A trading house supplies folding camera drones to several shop chains, which sell them under their own names. It needs a GPS quadcopter for walkers and travellers who film themselves and the landscape. They carry it in a jacket pocket or small bag, unfold it by hand without tools, fly from grass or gravel, and expect smooth film from a first flight. The chains compare offers every year, so the price must leave room for a yearly cut without changing what the customer sees.

The owner changes and charges the battery himself, through a USB-C socket, and takes the film out on a microSD card (15 x 11 x 1 mm). The aircraft must hold its place by GPS outdoors and stay steady close to the ground. Its arms may not fold in flight or flap about in the bag. The camera has to look ahead and straight down, and the picture must stay level while the aircraft banks. Rotor vibration may not show in the film.

The maker is a plastics moulder with an electronics assembly line. It has no two-shot presses, and assembly is bench work with hand drivers and soldering irons.

| Target or limit | Value |
|---|---|
| Yearly volume | 50,000 |
| Works price, with one battery, without handset | 95 US dollars |
| Flying mass | 306 g |
| Hover on one charge | 24 min |
| Supply; draw in hover | 7.4 V nominal; 41 W |
| Peak thrust at each rotor | 1.5 N |
| Folded size, blades not counted | at most 190 x 105 x 80 mm |
| Camera tilt | 15° up to straight down |
| Picture held level in a bank of | 30° |
| Surroundings | 0 to 40 °C, dry weather |

## Design

**What flight time asks of the rotors**

At 306 g each rotor carries 0.75 N in hover; the four together can pull 6 N. Hover time is energy over power, so 24 minutes at 41 W needs 16.4 Wh. Two 2,250 mAh lithium pouch cells in series hold 2 x 3.7 x 2.25 = 16.65 Wh and weigh 78 g. Larger cells would add mass where I have none to spare.

So the rotors have to be large. For a given thrust the ideal power falls as the diameter grows: a 130 mm rotor would need 154/130 = 1.18 times the rotor power of a 154 mm one. I take 154 mm. The motors stand 216 mm apart in front, 221 mm behind and 176 mm fore and aft, which leaves 22 mm between the front and rear discs. Each rotor has two PA6 blades that swing on shoulder screws, and spinning pulls them straight.

Each 1506 outrunner drives its blades directly. It is rated for 12 mN m and 18 at peak. I estimate 9.5 mN m in hover and 18 at full throttle, so full throttle is for short bursts only.

**Two levels of arms**

The arms are 94.5 and 96 mm long from hinge to rotor, but their hinges lie only 76.5 mm apart along the hull. Folded at one height they would have to lie side by side, and another 20 mm motor cup on each flank would make the drone about 130 mm wide. The limit is 105. So the front arms hinge high on vertical pins and swing back, while the rear arms hinge low on level, skewed pins and turn half a turn, down and forward. Folded, they lie one above the other. The rear pair has to fold first.

This gives 170 mm from the nose to the folded front cups and 91 mm across the rear cups. The price is that the folded drone rests on its upturned rear rotors. That stays open: the belly needs a deeper foot in front.

**Keeping the arms open**

Thrust acts along a front pin, so it doesn't turn that arm. On a rear arm it does: 1.5 N x 96 mm x sin 59° = 123 N mm. No detent that a thumb can overcome should carry that. I let the rear arm fold downward, so thrust presses it against a moulded skirt of the frame.

On the rear arms the detent then only removes play, and holds up the arm's own weight while the rotor stands still; a front arm it also has to hold open in flight. A 0.9 mm wire spring gives about 24 N on a face cam at a mean radius of 3.05 mm. The cam's flanks slope 35°, and each valley begins 6° beyond the stop, so the cam still pushes when the arm has arrived. With greased friction of 0.1 that is about 40 N mm toward the stop, open and folded, against the rotor's 18 N mm of reaction on a front arm. Leaving the stop takes about 75 N mm, as the spring shortens on the way up the flank, or under 1 N at the motor.

All four hinges share one pin of hardened 420 steel, ground to 3 mm. The frame's bores are reamed to 2.97 and the arms' to 3.03, both stock reamers, so one pin is tight in the frame and free in the arm. Peak thrust on a front arm bends its pin with 142 N mm, which is 54 MPa over 2.65 mm³. Over the 11.9 mm knuckle the 0.03 mm of play lets the rotor move about 0.24 mm each way.

Three motor leads and a lamp ribbon must pass each hinge, and the pin fills its middle. I lay them in a ring room round the cam pocket, where they wind instead of kinking. Folding a front arm takes up 11 mm, which a loose loop over the main board pays out.

**A camera that hangs still**

Cropping the picture electronically would be cheaper, but it doesn't remove the blur of rotor vibration. Two motors would leave every twitch in yaw on the film. I use three direct-drive motors, in the order yaw, roll, pitch. They tilt the camera from 20° up to 90° down, bank it 35° and turn it 20° each way. If the whole 25 g were 3 mm off an axis, it would take 0.74 mN m; each motor is rated for 3. The leads' stiffness comes on top and has to be measured.

The camera's leads leave through the 7 mm bore of the pitch bearing, on the axis, so tilting only twists them. The gimbal's plate stands on four hollow silicone balls. I estimate 0.26 N/mm for each; with about 30 g on them that is 30 Hz, against 98 Hz from the rotors at 5,900 rpm.

**Materials and moulds under the price**

At 50,000 a year moulding is the obvious process for the shells. The hull is ABS with outer walls of about 1 to 1.5 mm, which moulds with a good face and is cheap. The battery case is flame-retardant ABS. The arms and gimbal links are PA6 with 30 % glass, because they carry motors on thin walls. The arms are channels cored from below and shut by a strip; a closed tube would need a core some 90 mm long and wires pulled blind.

The price also settles smaller things. One front leg moulding serves both sides, and all four hinges share pin, spring and clip. The dark eyes in the nose are trim, because obstacle sensors don't fit into 95 dollars. Without two-shot presses, the lamp windows and the battery's light guide are separate polycarbonate pieces, bonded in.

**Heat, current and radio**

The main board lies under the battery, joined to it by six blades, three a pole. At 7 A a blade that is 21 A against a peak of 14. The video module gives off 2 W. Its finned aluminium spreader hangs in a window of the belly, with about 45 cm² of surface open to the air below; if all of it gives off 10 W/m²K, that is 44 K of rise on the ground, too much for a hand on a hot day. So the controller has to hold the module to 0.8 W while the rotors stand still, which makes 18 K. GPS and compass sit under the front cover, well away from the rotor motors, and the antennas in the front legs. A flow camera in the belly steadies the drone near the ground.

**Assembly and service**

The arms are closed first, with motors, leads and lamps inside, and then hung on the frame. The gimbal's plate is set on its dampers from above, and the gimbal is hung on it from below, through the hatch in the nose. Its board, the GPS module and the top cover follow from above. Then the drone is turned over: main board, soldered motor leads, video module, spreader, belly cover. The blades come last. Four screws open the belly and give access to the front motors' soldered leads; for the rear ones the spreader has to come off too. Two pinched latches release the battery.

**Check**

- Volume: the processes suit it; the tools are ordinary moulds with side cores. But 70 screws a drone are driven by hand, so the bench hours have to be worked out; the battery case also needs an ultrasonic welder.
- Price: not costed, nor is the yearly cut; parts and labour have to be priced. The ABS hull, shared hinge parts, common leg and trim eyes serve it.
- Mass: missed. My estimate by assemblies is 328 g against 306. The walls are thin already and I know no cheap way to lose 22 g, so before the moulds are ordered I have to ask the buyer: will he take 328 g, about 45 W and at most 22 minutes of hover?
- Hover: 16.65 Wh at 41 W gives 24.4 min, but 328 g will draw nearer 41 x (328/306)^1.5, about 45 W, so about 22 min. Missed by two minutes on paper, with no reserve in the cells.
- Supply: 7.4 V met. Draw: likely missed by about 4 W for the same reason.
- Thrust: 1.5 N is at the motors' peak rating; to be tested. The four together pull 1.9 times the estimated weight.
- Folded size: met, 170 x 91 x 69 mm against 190 x 105 x 80, or 72 high with the blades. A blade swings only until it meets its twin, so the blades still reach past this outline.
- Camera tilt: met on a level hull, 20° up to 90° down. Leaning 10° forward leaves 10° up, and leaning back loses straight down: the range and its stops must widen.
- Bank: met on paper by the 35° range against 30°. The clearance in the nose hatch is tight when the dampers sway, and has to be tried.
- Vibration: to be tested.
- Arms: held in flight on paper, 40 N mm against 18; jolts in the bag have to be tried.
- Holding place: to be tested, with the compass close to the battery's 14 A.
- Grass and gravel: not shown. The fins clear the ground by only 4 mm, so legs and belly feet must grow.
- MicroSD card: met, 11 x 1 mm in a 13 x 2.6 mm slot in the tail.
- Surroundings: to be tested. Cold cells give less, so hover must be measured at 0 °C. On a 40 °C day the full 2 W could take the spreader past 80 °C on the ground, which burns the hand that picks the drone up. The controller's limit of 0.8 W would keep it at about 58 °C on paper, under the 60 °C that I allow. But that sum counts the 1.75 mm gaps between the fins in full, where air hardly moves. So before release the spreader has to be measured on the ground at 40 °C, and the limit lowered if it passes 60 °C. The limit may cost the live picture before take-off, which has to be tried.

One nuisance stays: the folded front arms cover the battery latches. The battery charges with the drone folded, but to change it the owner must open the arms.

design.py (build123d, millimetres) builds the pieces and their assembly, and ends with product, the parts list, where each made piece names the folder of its shop programs. Its other words: bodies: what moves as one, the first standing still; joins: how the copies of a body hold; joints: a tree, each at 0 in the pose drawn; after: joints that move first; holds_by: the pair that keeps a setting, or hand, or load; stops: copies that meet at the end of a range; followers: pushed along until they touch; springs: their two ends; cables: drawn only; order: each copy with the way it comes from, and how far; show: about six seconds of the product at work; comes_out: pulls right out; yearly: how many are made in a year; spec: the ratings, loads, sizes and flows of such a product; aside: pushed off its place meanwhile; drives: what moves each axis; tools: tool points with their payload; balances: it walks, flies, swims or balances. Part 1 of 3:

FILE: design.py
"""Folding GPS camera quadcopter, 300 g class: nose toward -y, origin on the floor under the rotors' middle."""
import functools
import math

from build123d import *


CUT, KEEP = Mode.SUBTRACT, Mode.INTERSECT
WALL, DRAFT, LONG_DRAFT = 1.2, 1.0, 0.6

# Hull heights
BELLY_Z, KEEL_Z, DECK_Z = 5, 12, 28
FLOOR_Z, LIP_Z, RIM_Z = 40.5, 48, 55
FLOOR_TOP, DECK_TOP = FLOOR_Z + WALL, DECK_Z + WALL

# Hull plan; outlines are the right half, as (x, y, corner radius)
HALF, SEAM_Y, TAIL_Y, TAIL_R = 23.3, -20, 57, 8
BOW_Y, CHEEK_Y = -61, -78
COVER_PLAN = [(14.5, -105.3, 22), (31, -94.3, 8), (36.5, -35.5, 8), (HALF, SEAM_Y, 0)]
LIP_PLAN = [(15.2, -107.2, 8), (30.2, -93.8, 8), (36.1, -35.6, 8), (HALF, SEAM_Y - 0.1, 0)]
FLOOR_PLAN = [(13, -99.5, 12), (26.5, -89, 6), (35.6, -36, 8), (HALF, SEAM_Y - 0.2, 0)]
COVER_CROWN = [(-112, 60, 5), (-76, 64.1, 7), (-40, 65.4, 8.5), (-4, 64.6, 9.5)]  # y, height, fall at x = 40
PACK_CROWN = [(-30, 65.3, 9), (0, 64.3, 9), (22, 62, 9), (39, 57.3, 9), (52, 50.3, 8.5), (63, 42.5, 8)]
COVER_EDGE, PACK_EDGE = 4.5, 5.5
SHOULDER = [(DECK_Z, 37.4, 22, 49.5, 9), (32, 35.7, 23, 48.5, 8.5), (35.5, 31.5, 24.5, 46.5, 6), (38.4, 24.6, 27, 43.5, 2)]  # z, x, front, back, radius
SKIRT_ROOM, SHOULDER_CHEEK = (36.2, 24.3, 45.4, 2.4), (35.2, 27.5, 16)  # x, front, back, radius; the cheek's inner edge, back edge and foot

# Nose
BAND_HALF, SLIT_Z, SLIT = 17.2, 50, 0.9
EYE_X, EYE_Z, EYE_D, EYE_Y, EYE_BACK, LENS_D = 24.6, 51.6, 7, -96.4, 2.4, 4
DASH_X, DASH = 19.15, (2.2, 1)

# Thread-forming screws: pilot, passage, room for the head, boss
SHELL_SCREW, SMALL_SCREW = (1.35, 2, 3.7, 4), (1.1, 1.7, 3.1, 3.2)
MOTOR_SCREW_HOLE = 1.8  # passes an M1.6 screw
COVER_SCREWS, COVER_SEAT = [(26.5, -72)], 53.8
TAB_X, TAB_Y, TAB_Z = 17.5, -22.8, 51.8  # the cover's rear screws, reached from the empty battery well
BELLY_SCREWS, BELLY_SEAT = [(8, -54), (16, 50)], 21

# Fold hinge, the same for all four arms
PIN_D, PIN_HEAD, PIN_TIP, FRAME_GRIP = 3, (5, 0.8), 2.2, 10
FRAME_BORE, ARM_BORE = 2.97, 3.03  # stock reamers: the one ground pin is tight in the frame, and the arm runs on it
CORED_BORE, BORE_MOUTH = 2.7, 3.5  # as moulded; countersink
CLIP_GROOVE, CLIP_T, CLIP_D = 2.3, 0.6, 6  # DIN 6799 2.3
KNUCKLE_D, KNUCKLE_H, KNUCKLE_GAP, KNUCKLE_RIBS, STOP_X = 14, 12.2, 0.3, (35, 80, 120), 10.3
SLEEVE_D, RING_ROOM = 4.7, (9.1, 12.2)  # the sleeve bears on the pin over the whole knuckle; the leads lie in the ring room
KNUCKLE_WINDOW = (-58, -220, 6.2)  # from, to, height: a front arm winds its leads up through it as it folds
CAM_D, CAM_BORE, CAM_H, CAM_GAP, CAM_LUG = 7.2, 5, 2.8, 0.1, (4.5, 2, 5.4)  # lug: reach, width, height
CAM_FLAT = 3.2  # from the axis: on a cam and a front seat it keeps the gate's scar clear of the pocket's wall
SEAT_H, SEAT_HEAD, SEAT_FLATS = 3, 1.5, 5.1
TOOTH_H, TOOTH_TIP, TOOTH_FLANK = 0.9, 10, 24  # tip and flank in degrees about the pin: the flank slopes 35 degrees
FRONT_TEETH, REAR_TEETH = 2, 3  # with three, the open and the folded stop of a half turn fall on opposite flanks
OVERRUN = 6  # a valley begins this far past each stop, so the cam rides on the flank and presses the arm home
CAM_LIFT = TOOTH_H * OVERRUN / TOOTH_FLANK
FOLD_SPRING = dict(wire=0.9, outer=7, active_coils=3, free_length=9.4, fitted_length=6.5)  # 24 N: with silicone grease on cam and pin, 75 N mm to leave a stop
CAM_TOP = CAM_GAP + CAM_H
SPRING_H = CAM_TOP + CAM_LIFT
SPRING_TOP = SPRING_H + FOLD_SPRING["fitted_length"]

# Arms; x runs from the hinge to the motor
FRONT_HINGE, FRONT_SWEEP, FRONT_LENGTH, FRONT_FOLD = (27.5, -41.5, FLOOR_TOP), -31.5, 94.5, 117.5
REAR_HINGE, REAR_SWEEP, REAR_LENGTH, REAR_FOLD = (28.8, 35, 20.5), 31.5, 96, 180
REAR_AXIS, REAR_FACE = -27.5, -7  # the pin's bearing in plan, and the frame's face along it
FRONT_LEVELS = dict(split=2.8, top=KNUCKLE_H, seat=8.1, root=0.3, pod=20.5)
REAR_LEVELS = dict(split=-4.5, top=6, seat=5.5, root=-6, pod=21.4)
ARM_HALF, ARM_WALL, ARM_BEVEL, ROOT_X, LID_T = 5, 1.1, 1.5, 22, 1
CUP_DEPTH, NECK_R = 0.7, 6
ARM_SCREWS, ARM_SEAT = (29, 72), 1.4
LAMP_X, LAMP = 50.5, (19, 3.3)
LAMP_BOARD = (15, 5.4, 1)
FOOT_X, FOOT, PAD_T = 4.4, (7.6, 6), 1
ANTENNA, LEG_GRIP = (4.5, 1, 28), 1
LANE, WIRE_DROPS, CLAMP = 2.75, dict(coax=2.1, phases=3.1, lamp=5.8), (6, 6.9)  # wires run off an arm's middle and under its roof
LEADS, GROOVE_PITCH, LEAD_PITCH, PAD_PITCH = (-1, 0, 1), 1.4, 1.05, 2.4  # a motor's three leads: apart in the clamp, side by side, and at the main board
LAMP_RIBBON_W = 1.8
PHASES, LAMP_WIRES, RIBBON, COAX = (1, "black plastic"), (0.6, "red rubber"), (0.5, "black plastic"), (0.8, "grey plastic")
VIDEO_LEAD, SENSOR_LEAD = (1.4, "black rubber"), (0.9, "black plastic")  # round bundles: 20 micro-coaxial cores, and four wires

# 1506 outrunner; z runs from its foot
BASE_D, BASE_H, BELL_D, BELL_Z, BELL_TOP, POST_TOP = 18.6, 2.1, 18, 2.3, 10.7, 12.2
BELL_SPOKE, BELL_HOLES_R = 45, 7.3
STATOR_D, STATOR_H, STATOR_Z, SLOTS, MAGNETS = 15, 6, 2.9, 9, 12
SHAFT_D, POST_RELIEF, MOTOR_BEARING, MOTOR_BEARING_Z = 2, 0.5, (5, 2.5), (0.8, 6.6)
MOTOR_HOLES = [(6 * math.cos(math.radians(a)), 6 * math.sin(math.radians(a))) for a in (0, 120, 240)]  # three M1.6 on a 12 circle

# Blades: x, leading edge, trailing edge, pitch angle, height, thickness
PIVOT_R, BLADE_BOSS, BLADE_PLAY = 5.5, (7, 4), 0.15
BLADE_ROWS = [(2, 2.3, -2.3, 12, 2, 2.4), (6, 5.2, -4.6, 19, 2.2, 1.9), (12, 7.6, -7.2, 22, 2.4, 1.5), (22, 8.5, -10, 21, 2.8, 1.3),
              (34, 8.1, -11, 17, 3.4, 1.2), (46, 7.2, -10.2, 14, 3.9, 1.1), (59, 5.6, -7.4, 11, 4.4, 1), (71.5, 3.2, -3, 9, 4.8, 0.95)]
BLADE_LAND, BLADE_CAMBER = 0.65, 0.04  # edges this thick so that they fill
BLADE_SCREW = dict(head=5.4, head_h=0.85, shoulder=3, thread=2, thread_h=2.5, key=1.5, key_h=1.2)
BLADE_GRIP = BLADE_BOSS[1] + BLADE_PLAY
FRONT_ROTOR, REAR_ROTOR = (59, 2, -5), (121, 5, 0)  # as parked: the pivots' bearing, then each blade's swing

# Gimbal
PITCH_Y, GIMBAL_Z, YAW_Y = -89.5, 28, -82
CAMERA, CAMERA_FACE, CAMERA_BACK = (22, 17), (16.4, 13.8, -10.7), (16, 11, 10)
WINDOW, CAMERA_WALL = (12.7, 7.5, 0.6), 1.1
DRUM_D, DRUM_IN, DRUM_OUT, CAP_T = 14, 11.4, 17, 1
CAP_EAR, LEAD_NOTCH = (8.7, 3.4), 2.6  # the ear's radius and width
CAMERA_SCREWS, CAMERA_SEAT, CAMERA_SLIT = [(4.6, 5.9), (-4.6, -5.9)], 1.1, 0.15  # the slit stays open, so the screws draw the halves onto hub and bearing
GM_D, GM_H, GM_BASE, GM_HUB, GM_HOLES = 11.5, 7, 2.5, (4, 1.6, 1.8), 3.3  # hub: across, to its flat, long
GM_FACE_T, GM_FACE_HOLES, ROTOR_GRIP = 1.5, 3.8, 1.7  # the rotor's face takes two M1.6 screws
PITCH_FOOT, YOKE_BACK, YOKE_T, YOKE_H = 14.7, 13.4, 1.8, 7
PIVOT_BEARING, PIVOT_X, PIVOT_BORE = (7, 11, 3), -11.9, 5.2  # MR117, whose bore passes the camera leads' plugs
ROLL_FOOT = PITCH_Y + YOKE_BACK + ROTOR_GRIP + GM_H
PLATE_Z, LINK_T, GIMBAL_HATCH = 50.3, 1.4, (17, -101.5, -62.3)  # the hatch in the nose's floor: half width, front, back
DAMPERS, DAMPER_NECK, DAMPER_BORE = [(20.5, -85), (17, -55.5)], 4.2, 2.6
DAMPER_BALL, DAMPER_WALL = (8.4, 6), 0.5  # across and high; in 30 Shore A each gives 0.26 N/mm, so the gimbal bounces at about 30 Hz against the rotors' 98 to 135
PITCH_RANGE, STOP_MARGIN = (-20, 90), 5
PITCH_MIDDLE = sum(PITCH_RANGE) / 2
YAW_POST, YAW_FORK = (7.4, 2.8), 4.3  # radius and diameter; half the fork's width
DAMPER_END = (PLATE_Z - FLOOR_TOP) / 2 + WALL + 1.4

# Boards and modules
MAIN_BOARD, MAIN_Y, MAIN_Z = (40, 66, 1), -9, 20
MAIN_SCREWS = [(17, -15), (17, 20.5)]
BAROMETER_AT, BAROMETER_FOAM, FOAM_R = (-12.6, 0), (5, 5, 3), 0.5
GIMBAL_BOARD, GIMBAL_BOARD_Y, GIMBAL_BOARD_Z, GIMBAL_SCREW_X = (36, 23, 0.8), -64, 54, 15.2
GPS_Y, GPS_Z, GPS_SCREW_X = -39.5, 53, 11.5
VIDEO, VIDEO_Y, VIDEO_Z, VIDEO_STAND = (25, 26, 0.8), 40, 10.4, 1.6
VIDEO_HOLES, VIDEO_STANDOFFS = [(10, -10), (10, 10), (-10, 10), (-10, -10)], [(0, -7.5), (0, 9)]
VIDEO_CHIP, VIDEO_CHIP_Y, THERMAL_PAD_T = (15, 12.5, 1.2), 0.75, 0.5  # the standoffs leave 0.4 over the chip for the soft pad
VIDEO_BOSSES, VIDEO_TOP = [(x, VIDEO_Y + y) for x, y in VIDEO_HOLES], VIDEO_Z + VIDEO_STAND + VIDEO[2]
CARD_SLOT, NAIL_SCOOP = (13, 2.6), (8, 5)  # for a microSD card, 11 x 15 x 1
SPREADER_SPAN, SPREADER_T, SCREW_LANE = (-30, 12), 1.2, 4.2
FINS, FIN_T, FIN_H, FIN_PITCH, FIN_R = 4, 0.9, 5.2, 2.65, 0.4  # on each side of the screws
SPREADER_HALF = SCREW_LANE / 2 + (FINS - 1) * FIN_PITCH + FIN_T
FLOW_Y, REAR_FOOT, FOOT_DRAFT = -44, (15.4, 18), 10
PLUG, PLUG_Y, PLUG_PITCH, PLUG_POLES = (16, 4.6), -15, 2.5, "+++---"  # from left to right: this loop's field opposes the cells' at the compass
PLUG_BLADES = [(PLUG_PITCH * (k - (len(PLUG_POLES) - 1) / 2), pole) for k, pole in enumerate(PLUG_POLES)]
BOARD_R, LAMP_BOARD_R = 2, 0.5
MOTOR_PADS = [(7.2, -40), (-7.2, -40), (7.2, 22), (-7.2, 22)]
LAMP_PADS = [(math.copysign(1.7, x), y) for x, y in MOTOR_PADS]
SIGNAL_SOCKETS = {"gimbal": (17, -24), "GPS": (-17, -24), "video": (17, 10), "flow": (-17, 10)}
GIMBAL_SOCKETS_X, GIMBAL_INLET_X = (0, -10.5, 10.5), 13.3  # yaw, roll, pitch; supply and inertial sensor

# Battery
PACK_Z, PACK_SEAM, PACK_FRONT, WELL_WALL, PACK_PLAY = FLOOR_Z + 0.1, 41.6, SEAM_Y + 0.2, 1.4, 0.25
CELL, CELL_Y = (32, 58, 9.8), 17
CELL_TAB, TAB_SLOTS_X, TAB_SLOTS_Y = (5, 0.2), 12.3, (-16.2, -13.4)  # foil tabs; the lower cell's slots, the upper one's. Left: the link; right: minus and plus
PACK_BOARD, PACK_BOARD_Y, PACK_BOARD_Z = (40.4, 41, 1), 2.2, 51.8
PACK_SCREWS = [(18.2, -15.5), (-18.2, -15.5), (18.2, 19.5), (-18.2, 15.4)]
THERMISTOR, THERMISTOR_AT, THERMISTOR_PADS, CHARGE_PADS = (3.6, 6, 0.5), (-9, 28), (-9, 21), (-18.2, 19.8)
BUTTON_Y, BUTTON_D, BUTTON_GAP, SWITCH_TRAVEL = -10, 3.6, 0.3, 0.25
GAUGE_Y, GAUGE = 10, (13, 1.6)
USB_Z, USB_MOUTH, USB_SHELL, USB_PORT = 36, 55.2, (9.3, 3.7, 0.4), (12.6, 6.7, 2.4)  # at the tail: holes for a USB-C receptacle, and for a plug's body, 12.35 x 6.5
PORT_BOARD, PORT_BOARD_Y, PORT_BOARD_Z, PORT_SCREWS, PORT_PADS = (26, 7.2, 0.8), 50.2, USB_Z - 2.4, [(10.6, 51.4)], (-10.5, 48)
LEAD_IN = 1.2  # height of the chamfers on the well's rim and the tray's foot
LATCH_Y, LATCH_W, LATCH_TRAVEL, LATCH_X, LATCH_RIB, CATCH_Z = 5, 9, 1.4, 21.6, 17.5, 36.2
LATCH_BUTTON = (6, 25)  # high, outer face: it still stands proud when pressed home
LATCH_Z = PACK_SEAM + 0.1 + LATCH_BUTTON[0] / 2
LATCH_SPRING = dict(wire=0.45, outer=4, active_coils=5.5, free_length=9.2, fitted_length=6.4)  # 4.1 N at rest, 6.1 N pressed home


# ---------------------------------------------------------------- sketches and drafted bodies

def lean(height, draft=DRAFT):
    return abs(height) * math.tan(math.radians(draft))


def polar(r, angle):
    return r * math.cos(math.radians(angle)), r * math.sin(math.radians(angle))


def both(half):
    """The right half of an outline or a pattern, and its mirror image."""
    return [*half, *((-x, *rest) for x, *rest in reversed(half))]


def pair(solid):
    return [solid, solid.mirror(Plane.YZ)]


def oblong(x0, x1, y0, y1, r=0):
    return [(x0, y0, r), (x1, y0, r), (x1, y1, r), (x0, y1, r)]


def centred(w, h, r=0, x=0, y=0):
    return oblong(x - w / 2, x + w / 2, y - h / 2, y + h / 2, r)


def outline(corners, z=0, inset=0):
    """A sketch at height z through corners (x, y, radius), set in all round."""
    points = [Vector(c[0], c[1], z) for c in corners]
    hand = math.copysign(1, sum(a.cross(b).Z for a, b in zip(points, points[1:] + points[:1])))
    bends = []
    for k, corner in enumerate(corners):
        come, go = (points[k] - points[k - 1]).normalized(), (points[(k + 1) % len(points)] - points[k]).normalized()
        turn = math.atan2(come.cross(go).Z, come.dot(go))
        at = points[k] + Vector(0, 0, hand).cross(come + go) * (inset / (1 + come.dot(go)))
        r = max(corner[2] - inset * math.copysign(1, turn * hand), 0.2) if len(corner) > 2 and corner[2] else 0
        run = r * abs(math.tan(turn / 2))
        bends.append((at - come * run, at + (go - come).normalized() * r * (1 / math.cos(turn / 2) - 1), at + go * run) if r else (at,))
    edges = []
    for bend, following in zip(bends, bends[1:] + bends[:1]):
        edges += [Edge.make_three_point_arc(*bend)] if len(bend) > 1 else []
        edges.append(Edge.make_line(bend[-1], following[0]))
    return Face(Wire(edges))


def lofted(*levels, ruled=True):
    """A body through outlines, each given as (corners, z, inset)."""
    return Solid.make_loft([outline(*level).outer_wire() for level in levels], ruled)


def drafted(corners, z0, z1, draft=DRAFT, inset=0):
    """An outline drawn from z0 to z1, narrowing as it goes; a negative draft widens it."""
    return lofted((corners, z0, inset), (corners, z1, inset + lean(z1 - z0, draft)))


def peg(d, z0, z1, draft=DRAFT, at=(0, 0)):
    """A round boss or core pin, d across at z0, narrowing toward z1."""
    plane = Plane((*at, z0), x_dir=(1, 0, 0), z_dir=(0, 0, z1 - z0))
    if not draft:
        return Solid.make_cylinder(d / 2, abs(z1 - z0), plane)
    return Solid.make_cone(d / 2, d / 2 - lean(z1 - z0, draft), abs(z1 - z0), plane)


def pegs(places, d, z0, z1, draft=DRAFT):
    return [peg(d, z0, z1, draft, at) for at in places]


def brick(x0, x1, y0, y1, z0, z1):
    return Solid.make_box(x1 - x0, y1 - y0, z1 - z0, Plane((x0, y0, z0)))


def turned(profile):
    """The half section (r, z) of a round piece, as a sketch to revolve about z."""
    return Plane.XZ * outline(profile)


def double_d(play, z0, z1):
    """The foot of a cam seat: round, with two flats."""
    return (peg(CAM_D + play, z0, z1, 0) & drafted(centred(2 * CAM_D, SEAT_FLATS + play), z0, z1, 0)).solid()


def fan(start, end, reach=12):
    """The outline of a sector between two angles."""
    return [(0, 0), *(polar(reach, start + (end - start) * k / 3) for k in range(4))]


def pin_bore(d, mouth, end):
    """A hinge pin's bore, countersunk where the pin enters."""
    sunk = mouth + math.copysign((BORE_MOUTH - d) / 2, end - mouth)
    return Solid.revolve(turned([(0, mouth), (BORE_MOUTH / 2, mouth), (d / 2, sunk), (d / 2, end), (0, end)]), 360, Axis.Z)


def keyed(play, z0, z1):
    """The gimbal motors' hub: round, with one flat toward +x."""
    return (peg(GM_HUB[0] + play, z0, z1, 0) & brick(-5, GM_HUB[1] + play / 2, -5, 5, -50, 50)).solid()


def crown(rows, inset=0):
    """All that lies under a doubly curved roof."""
    ribs = []
    for y, top, fall in rows:
        left, right = Vector(-40, y, top - fall - inset), Vector(40, y, top - fall - inset)
        sides = Wire.make_polygon([right, (40, y, 20), (-40, y, 20), left], close=False)
        ribs.append(Wire([Edge.make_three_point_arc(left, (0, y, top - inset), right), *sides.edges()]))
    return Solid.make_loft(ribs)


def domed(corners, rows, edge, rim, inset):
    """A plan with drafted sides under a crown, the upper edge rounded."""
    body = (drafted(corners, rim - 12, 70, inset=inset - lean(12)) & crown(rows, inset)).solid()
    roof = body.faces().sort_by(Axis.Z)[-1]
    return body.fillet(edge - inset, roof.edges())


ALONG_Y = Plane.XZ.location  # a sketch's x, y are x, z; it is drawn toward -y
ALONG_X = Plane.YZ.location  # a sketch's x, y are y, z; it is drawn toward +x
REAR_PIN = Rot(0, 0, REAR_AXIS - REAR_SWEEP) * Pos(REAR_FACE, 0, 0) * ALONG_X  # the hinge's frame in the rear arm
FRONT_AT = Pos(*FRONT_HINGE) * Rot(0, 0, FRONT_SWEEP)
REAR_AT = Pos(*REAR_HINGE) * Rot(0, 0, REAR_SWEEP)
REAR_PIN_AT = REAR_AT * REAR_PIN
SEAT_TURN = Rot(0, 0, FRONT_FOLD / 2)  # a seat's long axis lies midway in its arm's swing
BRACKET = Pos(*REAR_HINGE[:2]) * Rot(0, 0, REAR_AXIS) * Pos(REAR_FACE, 0, 0)  # the frame's face for the right rear arm


def rear_face(across):
    """A point in plan on the frame's face for the right rear arm."""
    at = (REAR_PIN_AT * Pos(across, 0, 0)).position
    return at.X, at.Y


# ---------------------------------------------------------------- hull

@functools.cache
def cover_body(inset=0):
    run_on = both([*COVER_PLAN[:3], (HALF - 11, SEAM_Y + 12.9, 7)])
    room = drafted(oblong(-50, 50, -120, SEAM_Y - 0.2 - inset), RIM_Z - inset, 70)
    return (domed(run_on, COVER_CROWN, COVER_EDGE, RIM_Z, inset) & room).solid()


TAB = oblong(TAB_X - 2.5, TAB_X + 2.5, TAB_Y - WALL, TAB_Y + 0.06)


def tab_holes(d, y0, y1, draft=0):
    """Along the cover's rear screws, measured from the face that their heads bear on."""
    return pair(ALONG_Y * peg(d, -TAB_Y - y1, -TAB_Y - y0, draft, (TAB_X, TAB_Z)))


def tab_pilots():
    return tab_holes(SHELL_SCREW[0] + 0.06, -WALL - 5, 0.1, LONG_DRAFT)


def make_top_cover():
    pilot, _, _, boss = SHELL_SCREW
    with BuildPart() as cover:
        add(cover_body())
        add(cover_body(WALL), mode=CUT)
        with BuildPart() as inside:
            add(pegs(both(COVER_SCREWS), boss - 0.2, RIM_Z, 68, -DRAFT))
            add(pegs(both([FRONT_HINGE[:2]]), PIN_D + 2.4, RIM_Z, 68, -DRAFT))
            for reach in (oblong(0, 10, -0.5, 0.5), oblong(-0.5, 0.5, -8, 0)):
                add(pair(Pos(*FRONT_HINGE[:2]) * drafted(reach, RIM_Z + 0.5, 68, -LONG_DRAFT)))
            add(pair(drafted(TAB, RIM_Z, 68, -LONG_DRAFT)))
            add(pair(drafted(oblong(HALF - 1.1, HALF - 0.1, -36.5, SEAM_Y - 0.9), RIM_Z, 68, -LONG_DRAFT)))
            add(drafted(centred(20, 1, y=-101.7), RIM_Z, 68, -LONG_DRAFT))
            add(cover_body(WALL / 2), mode=KEEP)
        add(pegs(both(COVER_SCREWS), boss - 0.2, RIM_Z, COVER_SEAT))
        add(pair(drafted(TAB, RIM_Z, TAB_Z - 2.4, LONG_DRAFT)))
        add(tab_holes(SHELL_SCREW[1], -WALL - 0.3, 0.3), mode=CUT)
        add(drafted(centred(20, 1, y=-101.7), RIM_Z, RIM_Z - 2.5, LONG_DRAFT))  # backs the bezel
        with BuildPart(mode=CUT):  # the bosses are cored up to the wall; the wide ones steady the hinge pins
            add(pegs(both(COVER_SCREWS), pilot + 0.05, COVER_SEAT, 68, LONG_DRAFT) + pegs(both([FRONT_HINGE[:2]]), PIN_D + 0.15, RIM_Z, 68, LONG_DRAFT))
            add(cover_body(WALL), mode=KEEP)
    return cover.part


KEEL_PLAN = both([(HALF, CHEEK_Y), (HALF, 25.5), rear_face(-8), rear_face(7.6), (HALF, TAIL_Y - TAIL_R - 0.3), (HALF, TAIL_Y, TAIL_R)])
KEEL_ROOM = both([(HALF, BOW_Y, 3), (HALF, 25.5), rear_face(-8), rear_face(2.2), (HALF, TAIL_Y, TAIL_R)])
STERN_PLAN = both([(HALF, SEAM_Y), (HALF, TAIL_Y, TAIL_R)])
WELL_PLAN = both([(HALF - WELL_WALL, SEAM_Y, 1), (HALF - WELL_WALL, TAIL_Y - WELL_WALL, TAIL_R - WELL_WALL)])
TUB_LEVELS = [(both(FLOOR_PLAN), FLOOR_Z), (both(LIP_PLAN), LIP_Z), (both(COVER_PLAN), RIM_Z)]


def tub_room(wall=WALL):
    waist = both([COVER_PLAN[0], *LIP_PLAN[1:]])
    return lofted((both(FLOOR_PLAN), FLOOR_TOP, wall * 0.75), (waist, LIP_Z + 0.4, wall + 0.15), (both(COVER_PLAN), RIM_Z + 0.1, wall))


def arm_gap(reach=25):
    """Where the front arms swing. The wall's end stops the open arm."""
    near, far = ((FRONT_AT * Pos(x, -ARM_HALF - 0.02, 0)).position for x in (4, reach))
    return drafted(both([(near.X, near.Y), (far.X, far.Y), (far.X, 0)]), FLOOR_TOP, RIM_Z + 1, -LONG_DRAFT, lean(FRONT_LEVELS["split"], LONG_DRAFT))


def shoulder_room():
    """The hollow under the right rear knuckle."""
    def level(z, x, front, back):
        wall, skew = HALF + 0.2 + lean(z - DECK_Z), 39 - lean(z - DECK_Z, 3)
        return [(wall, front), (x, front, 2), (x, back, 2), (wall + lean(back - skew, -REAR_AXIS), back), (wall, skew)], z
    return lofted(level(DECK_Z, 36, 24.5, 45.2), level(32, 33.8, 25, 44.2), level(35, 30.2, 26.3, 42.6))


def eye_outline(play=0):
    """A U that is open toward the cover."""
    r = EYE_D / 2 - play
    return [(EYE_X - r, EYE_Z - r, r - 0.2), (EYE_X + r, EYE_Z - r, r - 0.2), (EYE_X + r + 0.8, RIM_Z + 1), (EYE_X - r - 0.2, RIM_Z + 1)]


def seat_pocket():
    """Keys a cam seat in the frame."""
    return SEAT_TURN * double_d(0.12, -SEAT_H, 0).fuse(peg(CAM_D + 0.3, -SEAT_HEAD - 0.1, 0.3, 0))


def latch_window(reach=4):
    return ALONG_X * drafted(centred(LATCH_W - 2, 3, 0.5, LATCH_Y, CATCH_Z - 1.5), HALF - 2, HALF + reach, 0)


def seat_slots():
    """The right rear cam seat stands in a slot, through whose open foot the arm's wires enter. The slot's roof takes the seat's third flat."""
    sizes = ((SEAT_H - lean(SEAT_FLATS / 2, LONG_DRAFT), SEAT_FLATS + 0.1), (SEAT_HEAD + 0.1, CAM_D + 0.3))
    return [BRACKET * drafted(oblong(-depth, 1, -width / 2, width / 2), REAR_HINGE[2] + width / 2, KEEL_Z - 1, -LONG_DRAFT) for depth, width in sizes]


def tail_notch(width, depth, r, edge):
    """A notch in the tail's wall, from its edge up or down by depth."""
    outside = edge - math.copysign(1, depth)
    return ALONG_Y * drafted(both([(width / 2 + lean(depth), outside, 0), (width / 2, edge + depth, r)]), -TAIL_Y - 1, -TAIL_Y + 2.5, 0)


INLETS = [centred(2, 13, 0.9, x, 23) for x in (-17, -13.5, -10, 10, 13.5, 17)]


def nose_slots():
    """Dashes beside the eyes and air inlets behind the camera, which the nose's side core forms."""
    dashes = pair(ALONG_Y * drafted(centred(*DASH, 0.4, DASH_X, SLIT_Z), 102, 106, 0))
    return dashes + [ALONG_Y * drafted(slot, -BOW_Y - 2, -BOW_Y + 1, 0) for slot in INLETS]


TAB_PILLAR = oblong(TAB_X - 2, TAB_X + 2, TAB_Y - WALL - 6, TAB_Y - WALL - 0.02, 0.6)


def frame_counterbores():
    """What is cored from below inside the pillars that stand on the floor."""
    return (pegs(both(COVER_SCREWS), SHELL_SCREW[2], COVER_SEAT - WALL, FLOOR_Z - 0.01, -LONG_DRAFT)
            + pegs(both([(GPS_SCREW_X, GPS_Y)]), 1.9, GPS_Z - 5, FLOOR_Z - 0.01, -LONG_DRAFT)
            + pair(drafted(TAB_PILLAR, TAB_Z - 2, FLOOR_Z - 0.01, -LONG_DRAFT, 1.1)))


def frame_sinks():
    """What is cored from above in the bosses that hang from the floor."""
    return pair(FRONT_AT * seat_pocket()) + pegs(both(BELLY_SCREWS[:1]), 2, DECK_Z + 0.2, FLOOR_TOP + 0.5, -LONG_DRAFT)


@functools.cache
def frame_moulding():
    pilot, passage, _, boss = SHELL_SCREW
    hinge = FRONT_HINGE[:2]
    with BuildPart() as frame:
        # lower hull, widest at the deck
        add(drafted(KEEL_PLAN, DECK_Z, KEEL_Z, LONG_DRAFT))
        add(drafted(STERN_PLAN, DECK_Z, FLOOR_Z, LONG_DRAFT))
        add(drafted(oblong(-HALF, HALF, CHEEK_Y, SEAM_Y), DECK_Z, FLOOR_Z, -LONG_DRAFT))
        add(ALONG_X * drafted([(BOW_Y, KEEL_Z - 1), (BOW_Y - 4, 22, 10), (CHEEK_Y + 1, FLOOR_Z), (CHEEK_Y - 2, FLOOR_Z), (CHEEK_Y - 2, KEEL_Z - 1)], -30, 30, 0), mode=CUT)
        add(drafted(oblong(-HALF + WELL_WALL, HALF - WELL_WALL, CHEEK_Y - 9, BOW_Y), KEEL_Z - 1, FLOOR_Z, LONG_DRAFT, -0.15), mode=CUT)  # camera bay
        # rear knuckles, whose skirts stop the arms both ways
        shoulder = [([(HALF - 1, front), (x, front, r * 0.6), (x, back, r), (HALF - 1, back)], z) for z, x, front, back, r in SHOULDER]
        add(pair(lofted(*shoulder, ruled=False)))
        stop = REAR_HINGE[2] + REAR_LEVELS["top"] + 0.02
        skirt = drafted(shoulder[0][0], DECK_Z, stop, 3) - drafted(oblong(15, *SKIRT_ROOM), DECK_Z, stop, -3)
        add(pair(skirt.solid()))
        inner, back, foot = SHOULDER_CHEEK  # the skirt runs on down at its outer front corner
        cheek = drafted(shoulder[0][0], DECK_Z, foot, LONG_DRAFT) - drafted(oblong(15, *SKIRT_ROOM), DECK_Z, foot, -LONG_DRAFT)
        add(pair((cheek & drafted(oblong(inner, 40, 20, back), DECK_Z, foot, LONG_DRAFT)).solid()))
        add(pair(shoulder_room()), mode=CUT)
        # nose tub with its floor
        with BuildPart() as tub:
            add(lofted(*TUB_LEVELS))
            add(tub_room(), mode=CUT)
            pad = FRONT_AT * drafted(oblong(STOP_X - 2.3, STOP_X + 4, -ARM_HALF - 1.5, -ARM_HALF + 1), 0, 6, LONG_DRAFT)  # widens the open stop
            add(pair((pad & tub_room(WALL / 2)).solid()))
            add(arm_gap(), mode=CUT)
        tower = both([(HALF - 1.45, SEAM_Y - 1.65), (HALF - 2.3, hinge[1] + 6.2), (HALF - 0.85, hinge[1] + 6.2), (HALF, SEAM_Y - 0.2)])
        add(drafted(tower, FLOOR_TOP, RIM_Z, LONG_DRAFT))
        folded = (FRONT_AT * Rot(0, 0, FRONT_FOLD) * Pos(16, ARM_HALF + 0.02, 0)).position
        add(pair(Pos(folded.X, folded.Y) * Rot(0, 0, FRONT_SWEEP + FRONT_FOLD) * drafted(oblong(-2.5, 2.5, -0.03, 1.5), FLOOR_TOP, FLOOR_TOP + 8, LONG_DRAFT)))  # stops the folded arm
        # rooms for the battery and the boards
        add(drafted(WELL_PLAN, DECK_TOP, FLOOR_TOP + 0.5, -LONG_DRAFT), mode=CUT)
        mouth = both([(HALF - WELL_WALL, SEAM_Y + 2, 1), WELL_PLAN[1]])
        add(lofted((mouth, FLOOR_Z - LEAD_IN, -0.05), (mouth, FLOOR_Z, -0.7)), mode=CUT)
        add(drafted(KEEL_ROOM, DECK_Z, KEEL_Z - 1, -LONG_DRAFT, WELL_WALL + 0.1), mode=CUT)
        add(drafted(oblong(-HALF, HALF, BOW_Y, SEAM_Y, 3), DECK_Z, FLOOR_Z, LONG_DRAFT, WELL_WALL + 0.1), mode=CUT)
        # bosses and hinge bearings
        add(pegs(both(COVER_SCREWS), 5.8, COVER_SEAT, FLOOR_TOP - 0.2, -LONG_DRAFT))
        add(pegs(both([(GPS_SCREW_X, GPS_Y)]), boss - 0.2, GPS_Z, FLOOR_TOP - 0.2, -LONG_DRAFT))
        add(pair(drafted(TAB_PILLAR, TAB_Z + 2, FLOOR_TOP - 0.2, -LONG_DRAFT)))
        add(pegs(both(MAIN_SCREWS), boss - 0.2, MAIN_Z, DECK_Z + 0.2, -LONG_DRAFT))
        add(pegs(VIDEO_BOSSES, SMALL_SCREW[3] - 0.2, VIDEO_TOP, DECK_Z + 0.2, -LONG_DRAFT))
        add(pegs(both(BELLY_SCREWS[:1]), boss, BELLY_SEAT, FLOOR_Z + 0.2, -LONG_DRAFT))
        add(pegs(both(BELLY_SCREWS[1:]), boss, BELLY_SEAT, DECK_Z + 0.2, -LONG_DRAFT))
        add(pegs(both([hinge]), CAM_D + 2.7, FLOOR_Z + 0.2, FLOOR_TOP - SEAT_H - WALL))
        add(pegs(both([hinge]), PIN_D + 2.8, FLOOR_TOP - SEAT_H - 1, FLOOR_TOP - FRAME_GRIP))
        add(pair(drafted(oblong(HALF - 0.5, hinge[0] - 2, hinge[1] - 0.6, hinge[1] + 0.6), FLOOR_Z - 1, FLOOR_TOP - FRAME_GRIP + 1)))
        low = REAR_HINGE[2] - 4.2
        add(pair(BRACKET * drafted(oblong(-FRAME_GRIP, -1, -4.2, 4.2), low, DECK_Z + 0.2, -LONG_DRAFT, lean(4.2 + CLIP_D / 2, LONG_DRAFT))))
        add(pair(BRACKET * drafted(oblong(-SEAT_H, -1, -5, 5), low, DECK_Z + 0.2, -LONG_DRAFT)))
        add(pair(BRACKET * drafted(oblong(-FRAME_GRIP + 2, -SEAT_H - 2, -3.1, 3.1), low - 0.1, DECK_Z, LONG_DRAFT)), mode=CUT)
        # holes
        for slot in seat_slots():
            add(pair(slot), mode=CUT)
        add(pair(latch_window()), mode=CUT)
        add(frame_counterbores() + frame_sinks() + nose_slots(), mode=CUT)
        add(pegs(both([hinge]), CORED_BORE, FLOOR_TOP - SEAT_H, FLOOR_TOP - FRAME_GRIP - 0.1, -LONG_DRAFT), mode=CUT)
        add(tab_pilots() + tab_holes(SHELL_SCREW[2], 0, 3), mode=CUT)
        add(pegs(both(COVER_SCREWS), passage, COVER_SEAT, COVER_SEAT - 2, 0) + pegs(both([(GPS_SCREW_X, GPS_Y)]), pilot, GPS_Z, GPS_Z - 5.1, 0), mode=CUT)
        add(pegs(both(MAIN_SCREWS), pilot, MAIN_Z, MAIN_Z + 5, 0) + pegs(both(BELLY_SCREWS), pilot, BELLY_SEAT, BELLY_SEAT + 5, 0), mode=CUT)
        add(pegs(VIDEO_BOSSES, SMALL_SCREW[0] + 0.04, VIDEO_TOP, VIDEO_TOP + 6, LONG_DRAFT), mode=CUT)
        half, front, back = GIMBAL_HATCH
        add(drafted(oblong(-half, half, front, back, 3), FLOOR_Z, FLOOR_Z + 6, 0), mode=CUT)
        with BuildSketch(Plane.XY.offset(FLOOR_Z)):
            with Locations(*both([(16.5, -45.2)])):  # passes a front arm's leads
                RectangleRounded(5, 11.6, 1.5)
            with Locations((0, -48.5)):
                RectangleRounded(11, 5, 1.5)
            with Locations(*both(DAMPERS)):
                Circle(DAMPER_NECK / 2)
        extrude(amount=WALL, mode=CUT)
        with BuildSketch(Plane.XY.offset(DECK_Z)):
            with Locations((0, PLUG_Y)):
                RectangleRounded(PLUG[0] + 0.8, PLUG[1] + 0.8, 0.5)
            with Locations((0, 8)), GridLocations(8, 20, 3, 2):
                SlotOverall(16, 4, rotation=90)
        extrude(amount=WALL, mode=CUT)
        # in the tail: the card's slot with a scoop for the nail, and the notch for a charging plug
        add(tail_notch(*CARD_SLOT, 0, KEEL_Z), mode=CUT)
        add(tail_notch(*NAIL_SCOOP, 2.2, KEEL_Z), mode=CUT)
        add(tail_notch(USB_PORT[0], USB_Z - USB_PORT[1] / 2 - FLOOR_Z, USB_PORT[2], FLOOR_Z), mode=CUT)
        # seats for the bezel
        add(ALONG_Y * drafted([(-BAND_HALF, SLIT_Z), (BAND_HALF, SLIT_Z), (BAND_HALF + 0.2, RIM_Z + 1), (-BAND_HALF - 0.2, RIM_Z + 1)], 99, 110, 0), mode=CUT)
        add(pair(ALONG_Y * drafted(eye_outline(), -EYE_Y - EYE_BACK - 0.2, 106, 0)), mode=CUT)
    return frame.part


def make_frame():
    with BuildPart() as frame:
        add(frame_moulding())
        add(pair(FRONT_AT * pin_bore(FRAME_BORE, -FRAME_GRIP, 0)), mode=CUT)  # reamed for the hinge pins
        add(pair(REAR_PIN_AT * pin_bore(FRAME_BORE, -SEAT_H + 0.1, -FRAME_GRIP - 0.5)), mode=CUT)
    return frame.part


def belly_body(inset=0):
    plan = both([(HALF, BOW_Y, 2), (HALF, TAIL_Y, TAIL_R)])
    sole = both([(HALF - 4, BOW_Y + 6, 5), (HALF - 4, TAIL_Y - 4, 6)])
    edge = lean(DECK_Z - KEEL_Z, LONG_DRAFT)
    return lofted((plan, KEEL_Z + inset, edge + inset), (plan, KEEL_Z - 2.5 + inset * 0.4, edge + 0.3 + inset), (sole, BELLY_Z + inset, inset * 0.4))


def belly_counterbores():
    return pegs(both(BELLY_SCREWS), SHELL_SCREW[2], BELLY_SEAT - WALL, BELLY_Z - 0.01, -LONG_DRAFT)


def make_belly_cover():
    with BuildPart() as belly:
        add(belly_body())
        add(pegs(both([REAR_FOOT]), 6, PAD_T, BELLY_Z + 0.3, -FOOT_DRAFT))
        add(belly_body(WALL), mode=CUT)
        add(pegs(both([REAR_FOOT]), 4, PAD_T + WALL, BELLY_Z + WALL + 0.1, -FOOT_DRAFT), mode=CUT)
        with BuildPart():
            add(pegs(both(BELLY_SCREWS), 5.6, BELLY_SEAT, BELLY_Z, -LONG_DRAFT))
            add(belly_body(WALL / 2).fuse(brick(-20, 20, -58, 54, KEEL_Z, BELLY_SEAT)), mode=KEEP)
        for y in (-35, 5):  # tongues that enter the frame
            add(pair(drafted(oblong(HALF - 2.5, HALF - 1.45, y - 5, y + 5), KEEL_Z - 3.8, KEEL_Z + 1.5, 0.6, -0.05)))
            add(pair(drafted(oblong(HALF - 2, HALF - 0.9, y - 4, y + 4), KEEL_Z - 3, KEEL_Z - 0.1, 0)))
        add(drafted(centred(12.4, 12.4, 1, y=FLOW_Y), BELLY_Z + 1, BELLY_Z + 3.5))
        add(drafted(centred(10.3, 10.3, y=FLOW_Y), BELLY_Z + WALL, BELLY_Z + 4, -DRAFT), mode=CUT)
        add(belly_counterbores() + pegs(both(BELLY_SCREWS), SHELL_SCREW[1], BELLY_SEAT, BELLY_SEAT - 2, 0), mode=CUT)
        with BuildSketch(Plane.XY.offset(BELLY_Z)):
            front, back = SPREADER_SPAN
            with Locations((0, VIDEO_Y + (front + back) / 2)):  # the heat spreader's fins stand out through it
                RectangleRounded(2 * SPREADER_HALF + 0.8, back - front + 0.8, 0.5)
            with Locations((0, -12)), GridLocations(3, 0, 9, 1):
                SlotOverall(30, 1.5, rotation=90)
            with Locations((0, FLOW_Y)):
                Circle(2.8)
        extrude(amount=WALL, mode=CUT)
    return belly.part


def make_bezel():
    nose = both(COVER_PLAN)
    top = RIM_Z - 0.1
    with BuildPart() as bezel:
        with BuildPart():  # band, and the strips behind the wall that carry the eyes
            add(drafted(nose, SLIT_Z + SLIT, top, 0, WALL + 0.2))
            add(brick(-EYE_X, EYE_X, -110, -90, 40, 60), mode=KEEP)
        with BuildPart():
            add(drafted(nose, SLIT_Z + SLIT, top, 0, 0.3))
            add(brick(-BAND_HALF + 0.1, BAND_HALF - 0.1, -110, -90, 40, 60), mode=KEEP)
        add(drafted(nose, SLIT_Z, RIM_Z, 0, 2.8), mode=CUT)
        with BuildPart():  # eye sockets
            add(pair(ALONG_Y * drafted(eye_outline(0.1), -EYE_Y - EYE_BACK, 104, DRAFT)))
            add(lofted((both(LIP_PLAN), LIP_Z, 0.2), (nose, top, 0.2)), mode=KEEP)
        add(pair(ALONG_Y * peg(LENS_D + 0.12, -EYE_Y, 104, -4, (EYE_X, EYE_Z))), mode=CUT)
    return bezel.part


def make_eye_lens():
    # trim: no sensor stands behind it
    with BuildPart() as lens:
        with BuildSketch(Plane.XZ):
            with BuildLine():
                Polyline((0, 2), (0, 0), (LENS_D / 2, 0), (LENS_D / 2, 1.2))
                RadiusArc((LENS_D / 2, 1.2), (0, 2), -2.9)
            make_face()
        revolve(axis=Axis.Z)
    return lens.part


# ---------------------------------------------------------------- arms and hinges

def beam(rows, split, wall=0):
    """An arm's channel through rows (x, top, bevel); with a wall, the room inside it."""
    def section(top, bevel):
        half, top = ARM_HALF - wall, top - wall
        return both([(half, split), (half - lean(top - bevel - split), top - bevel), (half - bevel - 0.15, top)])
    return ALONG_X * lofted(*((section(top, bevel), x) for x, top, bevel in rows))


def arm_rows(levels, length):
    top, rim = levels["top"], levels["seat"] + CUP_DEPTH
    rows = [(0, top, 0.6), (ROOT_X - 5, top, 0.6), (ROOT_X + 2, top, ARM_BEVEL)]
    if top > rim:
        return rows + [(length - 14.5, top, ARM_BEVEL), (length - 11, rim - 0.2, ARM_BEVEL), (length - 7, rim - 0.2, ARM_BEVEL)]
    return rows + [(length - 7, top, ARM_BEVEL)]


def arm_room(levels, length, wall=ARM_WALL):
    """Channel and pod, as they are cored from below."""
    split, top, under = levels["split"], levels["top"], levels["seat"] - WALL
    rows = [(4.9, top, 1), (length - 15.5, top, 1), (length - 11, under + wall, 1), (length - 7, under + wall, 1)]
    return beam(rows, split, wall).fuse(peg(levels["pod"] - 2 * wall, split, under, at=(length, 0)))


def knuckle_bores(lugs):
    """Ring room for the leads, pocket for cam and spring round the sleeve, slots for the cam's lugs, and the pin's cored bore.."""
    reach, width, high = CAM_LUG
    ring = peg(RING_ROOM[1], 0, KNUCKLE_H - WALL, LONG_DRAFT) - peg(RING_ROOM[0], 0, KNUCKLE_H, -LONG_DRAFT)
    slot = drafted(centred(reach + 0.4, width + 0.06, x=(reach + 0.4) / 2), high + TOOTH_H + 0.3, 0, -LONG_DRAFT)
    pocket = peg(CAM_D + 0.1, SPRING_TOP, 0, -LONG_DRAFT).fuse(*(at * slot for at in PolarLocations(0, lugs))) - peg(SLEEVE_D, 0, KNUCKLE_H, -LONG_DRAFT)
    return [ring.solid(), pocket.solid(), peg(CORED_BORE, 0, KNUCKLE_H, LONG_DRAFT)]


def lamp_outline(play=0):
    w, h = LAMP[0] / 2 - play, LAMP[1] - play
    return [(-w, 0), (w, 0), (w - 0.3, h, 1.5), (-w + 0.3, h, 1.5)]


def neck(levels, length, *steps):
    """The blend from an arm's sides into its motor cup, through steps (z, inset)."""
    half, r = ARM_HALF - 0.06, levels["pod"] / 2 - 0.06
    angle = math.degrees(math.asin((half + NECK_R) / (r + NECK_R)))
    start, end = -polar(r + NECK_R, angle)[0], -polar(r, angle)[0]
    corner = start + lean(NECK_R, (90 - angle) / 2)
    run, rise = polar(8, 90 - angle)
    side = [(length + start - 3, half, 0), (length + corner, half, NECK_R), (length + corner + run, half + rise, 0)]
    plan = side + [(x, -y, r) for x, y, r in reversed(side)]
    return (lofted(*((plan, z, inset) for z, inset in steps)) & brick(0, length + end, -20, 20, -20, 20)).solid()


def arm_shell(levels, length, room, lamp_side):
    """What the four arms share: channel, motor cup, bosses and the notch for the lamp."""
    split, seat = levels["split"], levels["seat"]
    screws = [(x, 0) for x in ARM_SCREWS]
    with BuildPart() as arm:
        add(beam(arm_rows(levels, length), split))
        add(peg(levels["pod"], split, seat + CUP_DEPTH, at=(length, 0)))
        bevel = seat + CUP_DEPTH - 0.25 - ARM_BEVEL
        add(neck(levels, length, (split, 0), (bevel, lean(bevel - split)), (bevel + ARM_BEVEL, ARM_BEVEL + 0.2)))
        add(room, mode=CUT)
        add(peg(BASE_D + 0.2, seat, seat + 5, 0, (length, 0)), mode=CUT)
        with BuildSketch(Plane.XY.offset(seat)), Locations((length, 0)):
            with Locations(*MOTOR_HOLES):
                Circle(0.9)
            Circle(2.8)
            with Locations((-6.6, 0)):
                SlotOverall(4, 2.4, rotation=90)
        extrude(amount=-WALL, mode=CUT)
        add(pegs(screws, SMALL_SCREW[3] - 0.2, split + ARM_SEAT, levels["top"] - 0.5, -DRAFT))
        add(pegs(screws, SMALL_SCREW[0] + 0.04, split + ARM_SEAT, levels["top"] - ARM_WALL, LONG_DRAFT), mode=CUT)
        add(Pos(LAMP_X, lamp_side * ARM_HALF, split) * ALONG_Y * drafted(lamp_outline(), -1.6, 1.6, 0), mode=CUT)
    return arm.part


def front_wire_ways():
    """From the channel into the knuckle, and from there into the hull.."""
    start, end, high = KNUCKLE_WINDOW
    window = (drafted(fan(start, end), 0, high) & peg(KNUCKLE_D + 2, 0, high)) - peg(RING_ROOM[0] + 1, 0, high, 0)
    arches = [ALONG_X * Pos(y, 0) * drafted(both([(1.85, 0, 0), (1.7, high, 1.6)]), x0, x1, 0) for y, x0, x1 in ((-0.75, 4.9, 8), (0.9, STOP_X - 1.2, STOP_X + 1.2))]
    return [*arches, window.solid()]


@functools.cache
def front_arm_moulding():
    shell = arm_shell(FRONT_LEVELS, FRONT_LENGTH, arm_room(FRONT_LEVELS, FRONT_LENGTH), -1)
    split = FRONT_LEVELS["split"]
    with BuildPart() as arm:
        add(shell)
        add([peg(KNUCKLE_D, split, KNUCKLE_H), peg(KNUCKLE_D, split, KNUCKLE_GAP)])
        add(knuckle_bores(FRONT_TEETH), mode=CUT)
        add([Rot(0, 0, angle) * drafted(oblong(4.2, 6.4, -0.55, 0.55), 1, KNUCKLE_H - 0.5, -LONG_DRAFT) for angle in KNUCKLE_RIBS])
        add(drafted(centred(1.4, 2 * ARM_HALF - 1.6, x=STOP_X), split, KNUCKLE_H - 0.7, -LONG_DRAFT))  # web behind the open stop
        add(front_wire_ways(), mode=CUT)
    return arm.part


def make_front_arm_right():
    with BuildPart() as arm:
        add(front_arm_moulding())
        add(pin_bore(ARM_BORE, KNUCKLE_GAP, KNUCKLE_H), mode=CUT)
    return arm.part


def make_front_arm_left():
    return mirror(make_front_arm_right(), Plane.XZ)


def rear_channel(wall=ARM_WALL):
    return arm_room(REAR_LEVELS, REAR_LENGTH, wall) - REAR_PIN * brick(-20, KNUCKLE_D / 2 + 0.1, -20, 20, -20, 40)


def rear_wire_way():
    return REAR_PIN * ALONG_Y * drafted(oblong(4.9, 8.6, 6.5, 10.6), 7.5, -2.6)


@functools.cache
def rear_arm_moulding():
    shell = arm_shell(REAR_LEVELS, REAR_LENGTH, rear_channel(), 1)
    with BuildPart() as arm:
        add(shell)
        add(REAR_PIN * peg(KNUCKLE_D, KNUCKLE_GAP, KNUCKLE_H, 0))
        add([REAR_PIN * bore for bore in knuckle_bores(REAR_TEETH)], mode=CUT)
        add(REAR_PIN * peg(PIN_HEAD[0] + 0.5, KNUCKLE_H, KNUCKLE_H + 8, -DRAFT), mode=CUT)
        add(rear_wire_way(), mode=CUT)
    return arm.part


def make_rear_arm_right():
    with BuildPart() as arm:
        add(rear_arm_moulding())
        add(REAR_PIN * pin_bore(ARM_BORE, KNUCKLE_H, 0), mode=CUT)
    return arm.part


def make_rear_arm_left():
    return mirror(make_rear_arm_right(), Plane.XZ)


def lid_counterbores(split):
    return pegs([(x, 0) for x in ARM_SCREWS], SMALL_SCREW[2], split + ARM_SEAT - 1, split - LID_T - 0.01, -DRAFT)


def arm_lid(levels, length):
    """The strip that shuts an arm's channel, with its screw pillars and the holders of the lamp board.."""
    split, root = levels["split"], levels["root"]
    screws = [(x, 0) for x in ARM_SCREWS]

    def section(bottom):
        return both([(ARM_HALF - 0.4, bottom), (ARM_HALF, split - 0.5), (ARM_HALF, split)])
    with BuildPart() as lid:
        add(ALONG_X * lofted((section(root), 2), (section(root), ROOT_X - 8), (section(split - LID_T), ROOT_X), (section(split - LID_T), length - 6)))
        add(neck(levels, length, (split, 0), (split - 0.5, 0.01), (split - LID_T + 0.02, 0.4)))
        add(pegs(screws, SMALL_SCREW[2] + 1.9, split, split + ARM_SEAT))
        ends = LAMP_BOARD[0] / 2
        add([drafted(centred(2.4, 3.2, x=LAMP_X + s * ends), split, split + 2) for s in (1, -1)])
        add(drafted(centred(LAMP_BOARD[0] + 0.3, LAMP_BOARD[2] + 0.16, x=LAMP_X), split, split + 3, 0), mode=CUT)
        add(lid_counterbores(split) + pegs(screws, SMALL_SCREW[1], split + ARM_SEAT, split, 0), mode=CUT)
    return lid.part


SOLE, ANTENNA_X = PAD_T - FLOOR_TOP, FRONT_LENGTH + FOOT_X - 0.15

def foot_room(more=0):
    return drafted(centred(6.4, 4, 1, ANTENNA_X), SOLE + 9.5, SOLE + WALL - more, 3, -more)


def root_pocket():
    split = FRONT_LEVELS["split"]
    return lofted((oblong(KNUCKLE_D / 2 + 1.2, ROOT_X - 1, -3.7, 3.7, 1), split), (oblong(KNUCKLE_D / 2 + 1.3, ROOT_X - 8, -3.6, 3.6, 1), FRONT_LEVELS["root"] + ARM_WALL))


def leg_body(wall=0):
    split, pod = FRONT_LEVELS["split"], FRONT_LEVELS["pod"]
    rows = [(split, 0, pod, pod, 10.1), (split - 1.5, 0.1, pod - 0.5, pod - 0.7, 9.7), (split - 7, 2.6, 14.8, 12, 5),
            (split - 14, 3.5, 12.4, 9, 3), (SOLE + 9, FOOT_X - 0.3, 9.4, 6.9, 1.8), (SOLE, FOOT_X, *FOOT, 1.4)]
    rows = rows[:-1] if wall else rows
    return lofted(*((centred(w, d, r, FRONT_LENGTH + x), z, wall * (1.25 if k == 2 else 1)) for k, (z, x, w, d, r) in enumerate(rows)))


LEG_SCREWS = [(FRONT_LENGTH + x, y) for x, y in MOTOR_HOLES[1:]]  # two of the motor's screws hold the leg too
LEG_SEAT = FRONT_LEVELS["seat"] - WALL


def leg_counterbores():
    return pegs(LEG_SCREWS, 3.5, LEG_SEAT - LEG_GRIP, -14, -LONG_DRAFT)


def make_front_leg():
    lid, split = arm_lid(FRONT_LEVELS, FRONT_LENGTH), FRONT_LEVELS["split"]
    with BuildPart() as leg:
        add(lid)
        add(peg(KNUCKLE_D + 0.2, 4, -1, 0), mode=CUT)
        add(brick(0, 5.6, -6, 6, -1, 4), mode=CUT)
        add(leg_body())
        add(leg_body(ARM_WALL), mode=CUT)  # houses the antenna
        add([foot_room(), root_pocket()], mode=CUT)
        for x in (ANTENNA_X - 1.1, ANTENNA_X + 1.1):  # ribs between which the antenna is bonded
            add([drafted(oblong(x - 0.5, x + 0.5, side * (ANTENNA[1] / 2 + 0.03), side * 2.3), SOLE + WALL - 0.2, SOLE + 5, LONG_DRAFT) for side in (1, -1)])
        with BuildPart():
            add(pegs(LEG_SCREWS, 5.6, LEG_SEAT, -14, -LONG_DRAFT))
            add(leg_body(ARM_WALL / 2).fuse(peg(18.2, split, LEG_SEAT + 1, 0, (FRONT_LENGTH, 0))), mode=KEEP)
        add(leg_counterbores() + pegs(LEG_SCREWS, MOTOR_SCREW_HOLE, LEG_SEAT, split, 0), mode=CUT)
    return leg.part


@functools.cache
def make_rear_lid_right():
    lid = arm_lid(REAR_LEVELS, REAR_LENGTH)
    split, r = REAR_LEVELS["split"], REAR_LEVELS["pod"] / 2
    with BuildPart() as cover:
        add(lid)
        add(REAR_PIN * brick(-20, 5.7, -20, 20, -20, 40), mode=CUT)
        add(Pos(REAR_LENGTH, 0) * Solid.revolve(turned([(0, split), (r, split), (r - 0.05, split - 1.4, 1.2), (0, split - 1.4)]), 360, Axis.Z))
    return cover.part


def make_rear_lid_left():
    return mirror(make_rear_lid_right(), Plane.XZ)


def clamp_bore(reach=0):
    return peg(SMALL_SCREW[3] + 0.1 + 2 * lean(reach), reach, -CLAMP[1])


def make_wire_clamp():
    # sits on an arm's inner boss and grips the leads, round which it is drawn as squeezed
    length, high = CLAMP
    with BuildPart() as clamp:
        add(ALONG_X * drafted(both([(3.75, -high), (3.7, -1.05), (2.7, 0)]), -length / 2, length / 2, 0))
        with BuildSketch(Plane.YZ):
            with Locations(*((LANE + 1, n * GROOVE_PITCH - WIRE_DROPS["phases"]) for n in LEADS)):
                SlotCenterToCenter(2, PHASES[0])
            with Locations((-LANE - 1, -WIRE_DROPS["coax"])):
                SlotCenterToCenter(2, COAX[0])
            with Locations((ARM_HALF - ARM_WALL, -WIRE_DROPS["lamp"])):
                SlotOverall(2 * LAMP_RIBBON_W, LAMP_WIRES[0])
        extrude(amount=length, both=True, mode=CUT)
        add(clamp_bore(), mode=CUT)
    return clamp.part


def make_lamp_window():
    with BuildPart() as window:
        extrude(outline(oblong(-LAMP[0] / 2 - 1, LAMP[0] / 2 + 1, 0, LAMP[1] + 1, 0.4)), 1, (0, 0, -1))
        extrude(outline(lamp_outline(0.1)), ARM_WALL + 0.05, (0, 0, 1))
    return window.part


def flanked(tip, inner, outer):
    """A tooth or a valley about +x, tip degrees wide at its tip. Its flanks are helical, so they bear along a line."""
    def level(z):
        half = tip / 2 + TOOTH_FLANK * (z + TOOTH_H) / TOOTH_H
        return [polar(1, -half), polar(10, -half), polar(10, half), polar(1, half)], z
    return (lofted(level(-TOOTH_H), level(CAM_GAP)) & (peg(outer, -2, 2, 0) - peg(inner, -2, 2, 0))).solid()


def hinge_cam(teeth):
    """It slides round the knuckle's sleeve; its lugs take the torque and centre the spring. One stands outside each tooth, so it can't go in wrongly."""
    reach, width, high = CAM_LUG
    with BuildPart() as cam:
        with BuildSketch(Plane.XY.offset(CAM_GAP)):
            with PolarLocations(reach / 2, teeth):
                Rectangle(reach, width)
            Circle(CAM_D / 2, mode=CUT)
        extrude(amount=high - CAM_GAP)
        add(peg(CAM_D, CAM_GAP, CAM_TOP, 0))
        add(Rot(0, 0, 180 / teeth) * brick(CAM_FLAT, CAM_D, -CAM_D / 4, CAM_D / 4, CAM_GAP, CAM_TOP), mode=CUT)
        add(peg(CAM_BORE, CAM_GAP, CAM_TOP, 0), mode=CUT)
        with PolarLocations(0, teeth):
            add(flanked(TOOTH_TIP, CAM_BORE, CAM_D))
    return cam.part


def make_hinge_cam():
    return hinge_cam(FRONT_TEETH)


def make_rear_hinge_cam():
    return hinge_cam(REAR_TEETH)


def cam_seat(teeth, fold):
    """Between the stops the teeth ride over the humps; the valleys lie beyond both stops."""
    pitch = 360 / teeth
    run = -fold % pitch - 2 * OVERRUN
    with BuildPart() as seat:
        add([peg(CAM_D, -SEAT_HEAD, 0, 0), double_d(0, -SEAT_H, -SEAT_HEAD)])
        with PolarLocations(0, teeth, fold / 2 + OVERRUN + run / 2):
            add(flanked(TOOTH_TIP + run, CAM_BORE - 0.2, CAM_D + 1), mode=CUT)
        Cylinder(PIN_D / 2 + 0.07, 10, mode=CUT)
    return seat.part


def make_front_seat():
    # the gate's flat lies under a valley, where no tooth rides
    with BuildPart() as seat:
        add(cam_seat(FRONT_TEETH, FRONT_FOLD))
        add(brick(-CAM_D, CAM_D, CAM_FLAT, CAM_D, -SEAT_HEAD, 0), mode=CUT)
    return seat.part


def make_rear_seat():
    # its three valleys suit one way round only, so its foot has a third flat
    with BuildPart() as seat:
        add(cam_seat(REAR_TEETH, REAR_FOLD))
        add(brick(-CAM_D, -SEAT_FLATS / 2, -CAM_D, CAM_D, -SEAT_H, -SEAT_HEAD), mode=CUT)
    return seat.part


PIN_GRIP = FRAME_GRIP + KNUCKLE_H


def pin_profile(shank):
    return [(0, PIN_HEAD[1]), (PIN_HEAD[0] / 2 - 0.3, PIN_HEAD[1]), (PIN_HEAD[0] / 2, PIN_HEAD[1] - 0.3), (PIN_HEAD[0] / 2, 0), (shank / 2, 0),
            (shank / 2, -PIN_GRIP - PIN_TIP + 0.4), (PIN_D / 2 - 0.3, -PIN_GRIP - PIN_TIP), (0, -PIN_GRIP - PIN_TIP)]


def make_hinge_pin():
    with BuildPart() as pin:
        revolve(turned(pin_profile(PIN_D)), Axis.Z)
        revolve(turned(oblong(CLIP_GROOVE / 2, PIN_D, -PIN_GRIP - CLIP_T, -PIN_GRIP + 0.05)), Axis.Z, mode=CUT)
    return pin.part


def tube(outer, inner, height):
    with BuildPart() as ring:
        with BuildSketch():
            Circle(outer / 2)
            Circle(inner / 2, mode=CUT)
        extrude(amount=height)
    return ring.part


def make_fold_spring():
    return tube(FOLD_SPRING["outer"], FOLD_SPRING["outer"] - 2 * FOLD_SPRING["wire"], FOLD_SPRING["fitted_length"])


def make_clip():
    with BuildPart() as clip:
        with BuildSketch():
            Circle(CLIP_D / 2)
            Circle(CLIP_GROOVE / 2, mode=CUT)
            Polygon((0, -0.9), (4, -1.2), (4, 1.2), (0, 0.9), align=None, mode=CUT)
        extrude(amount=CLIP_T)
    return clip.part
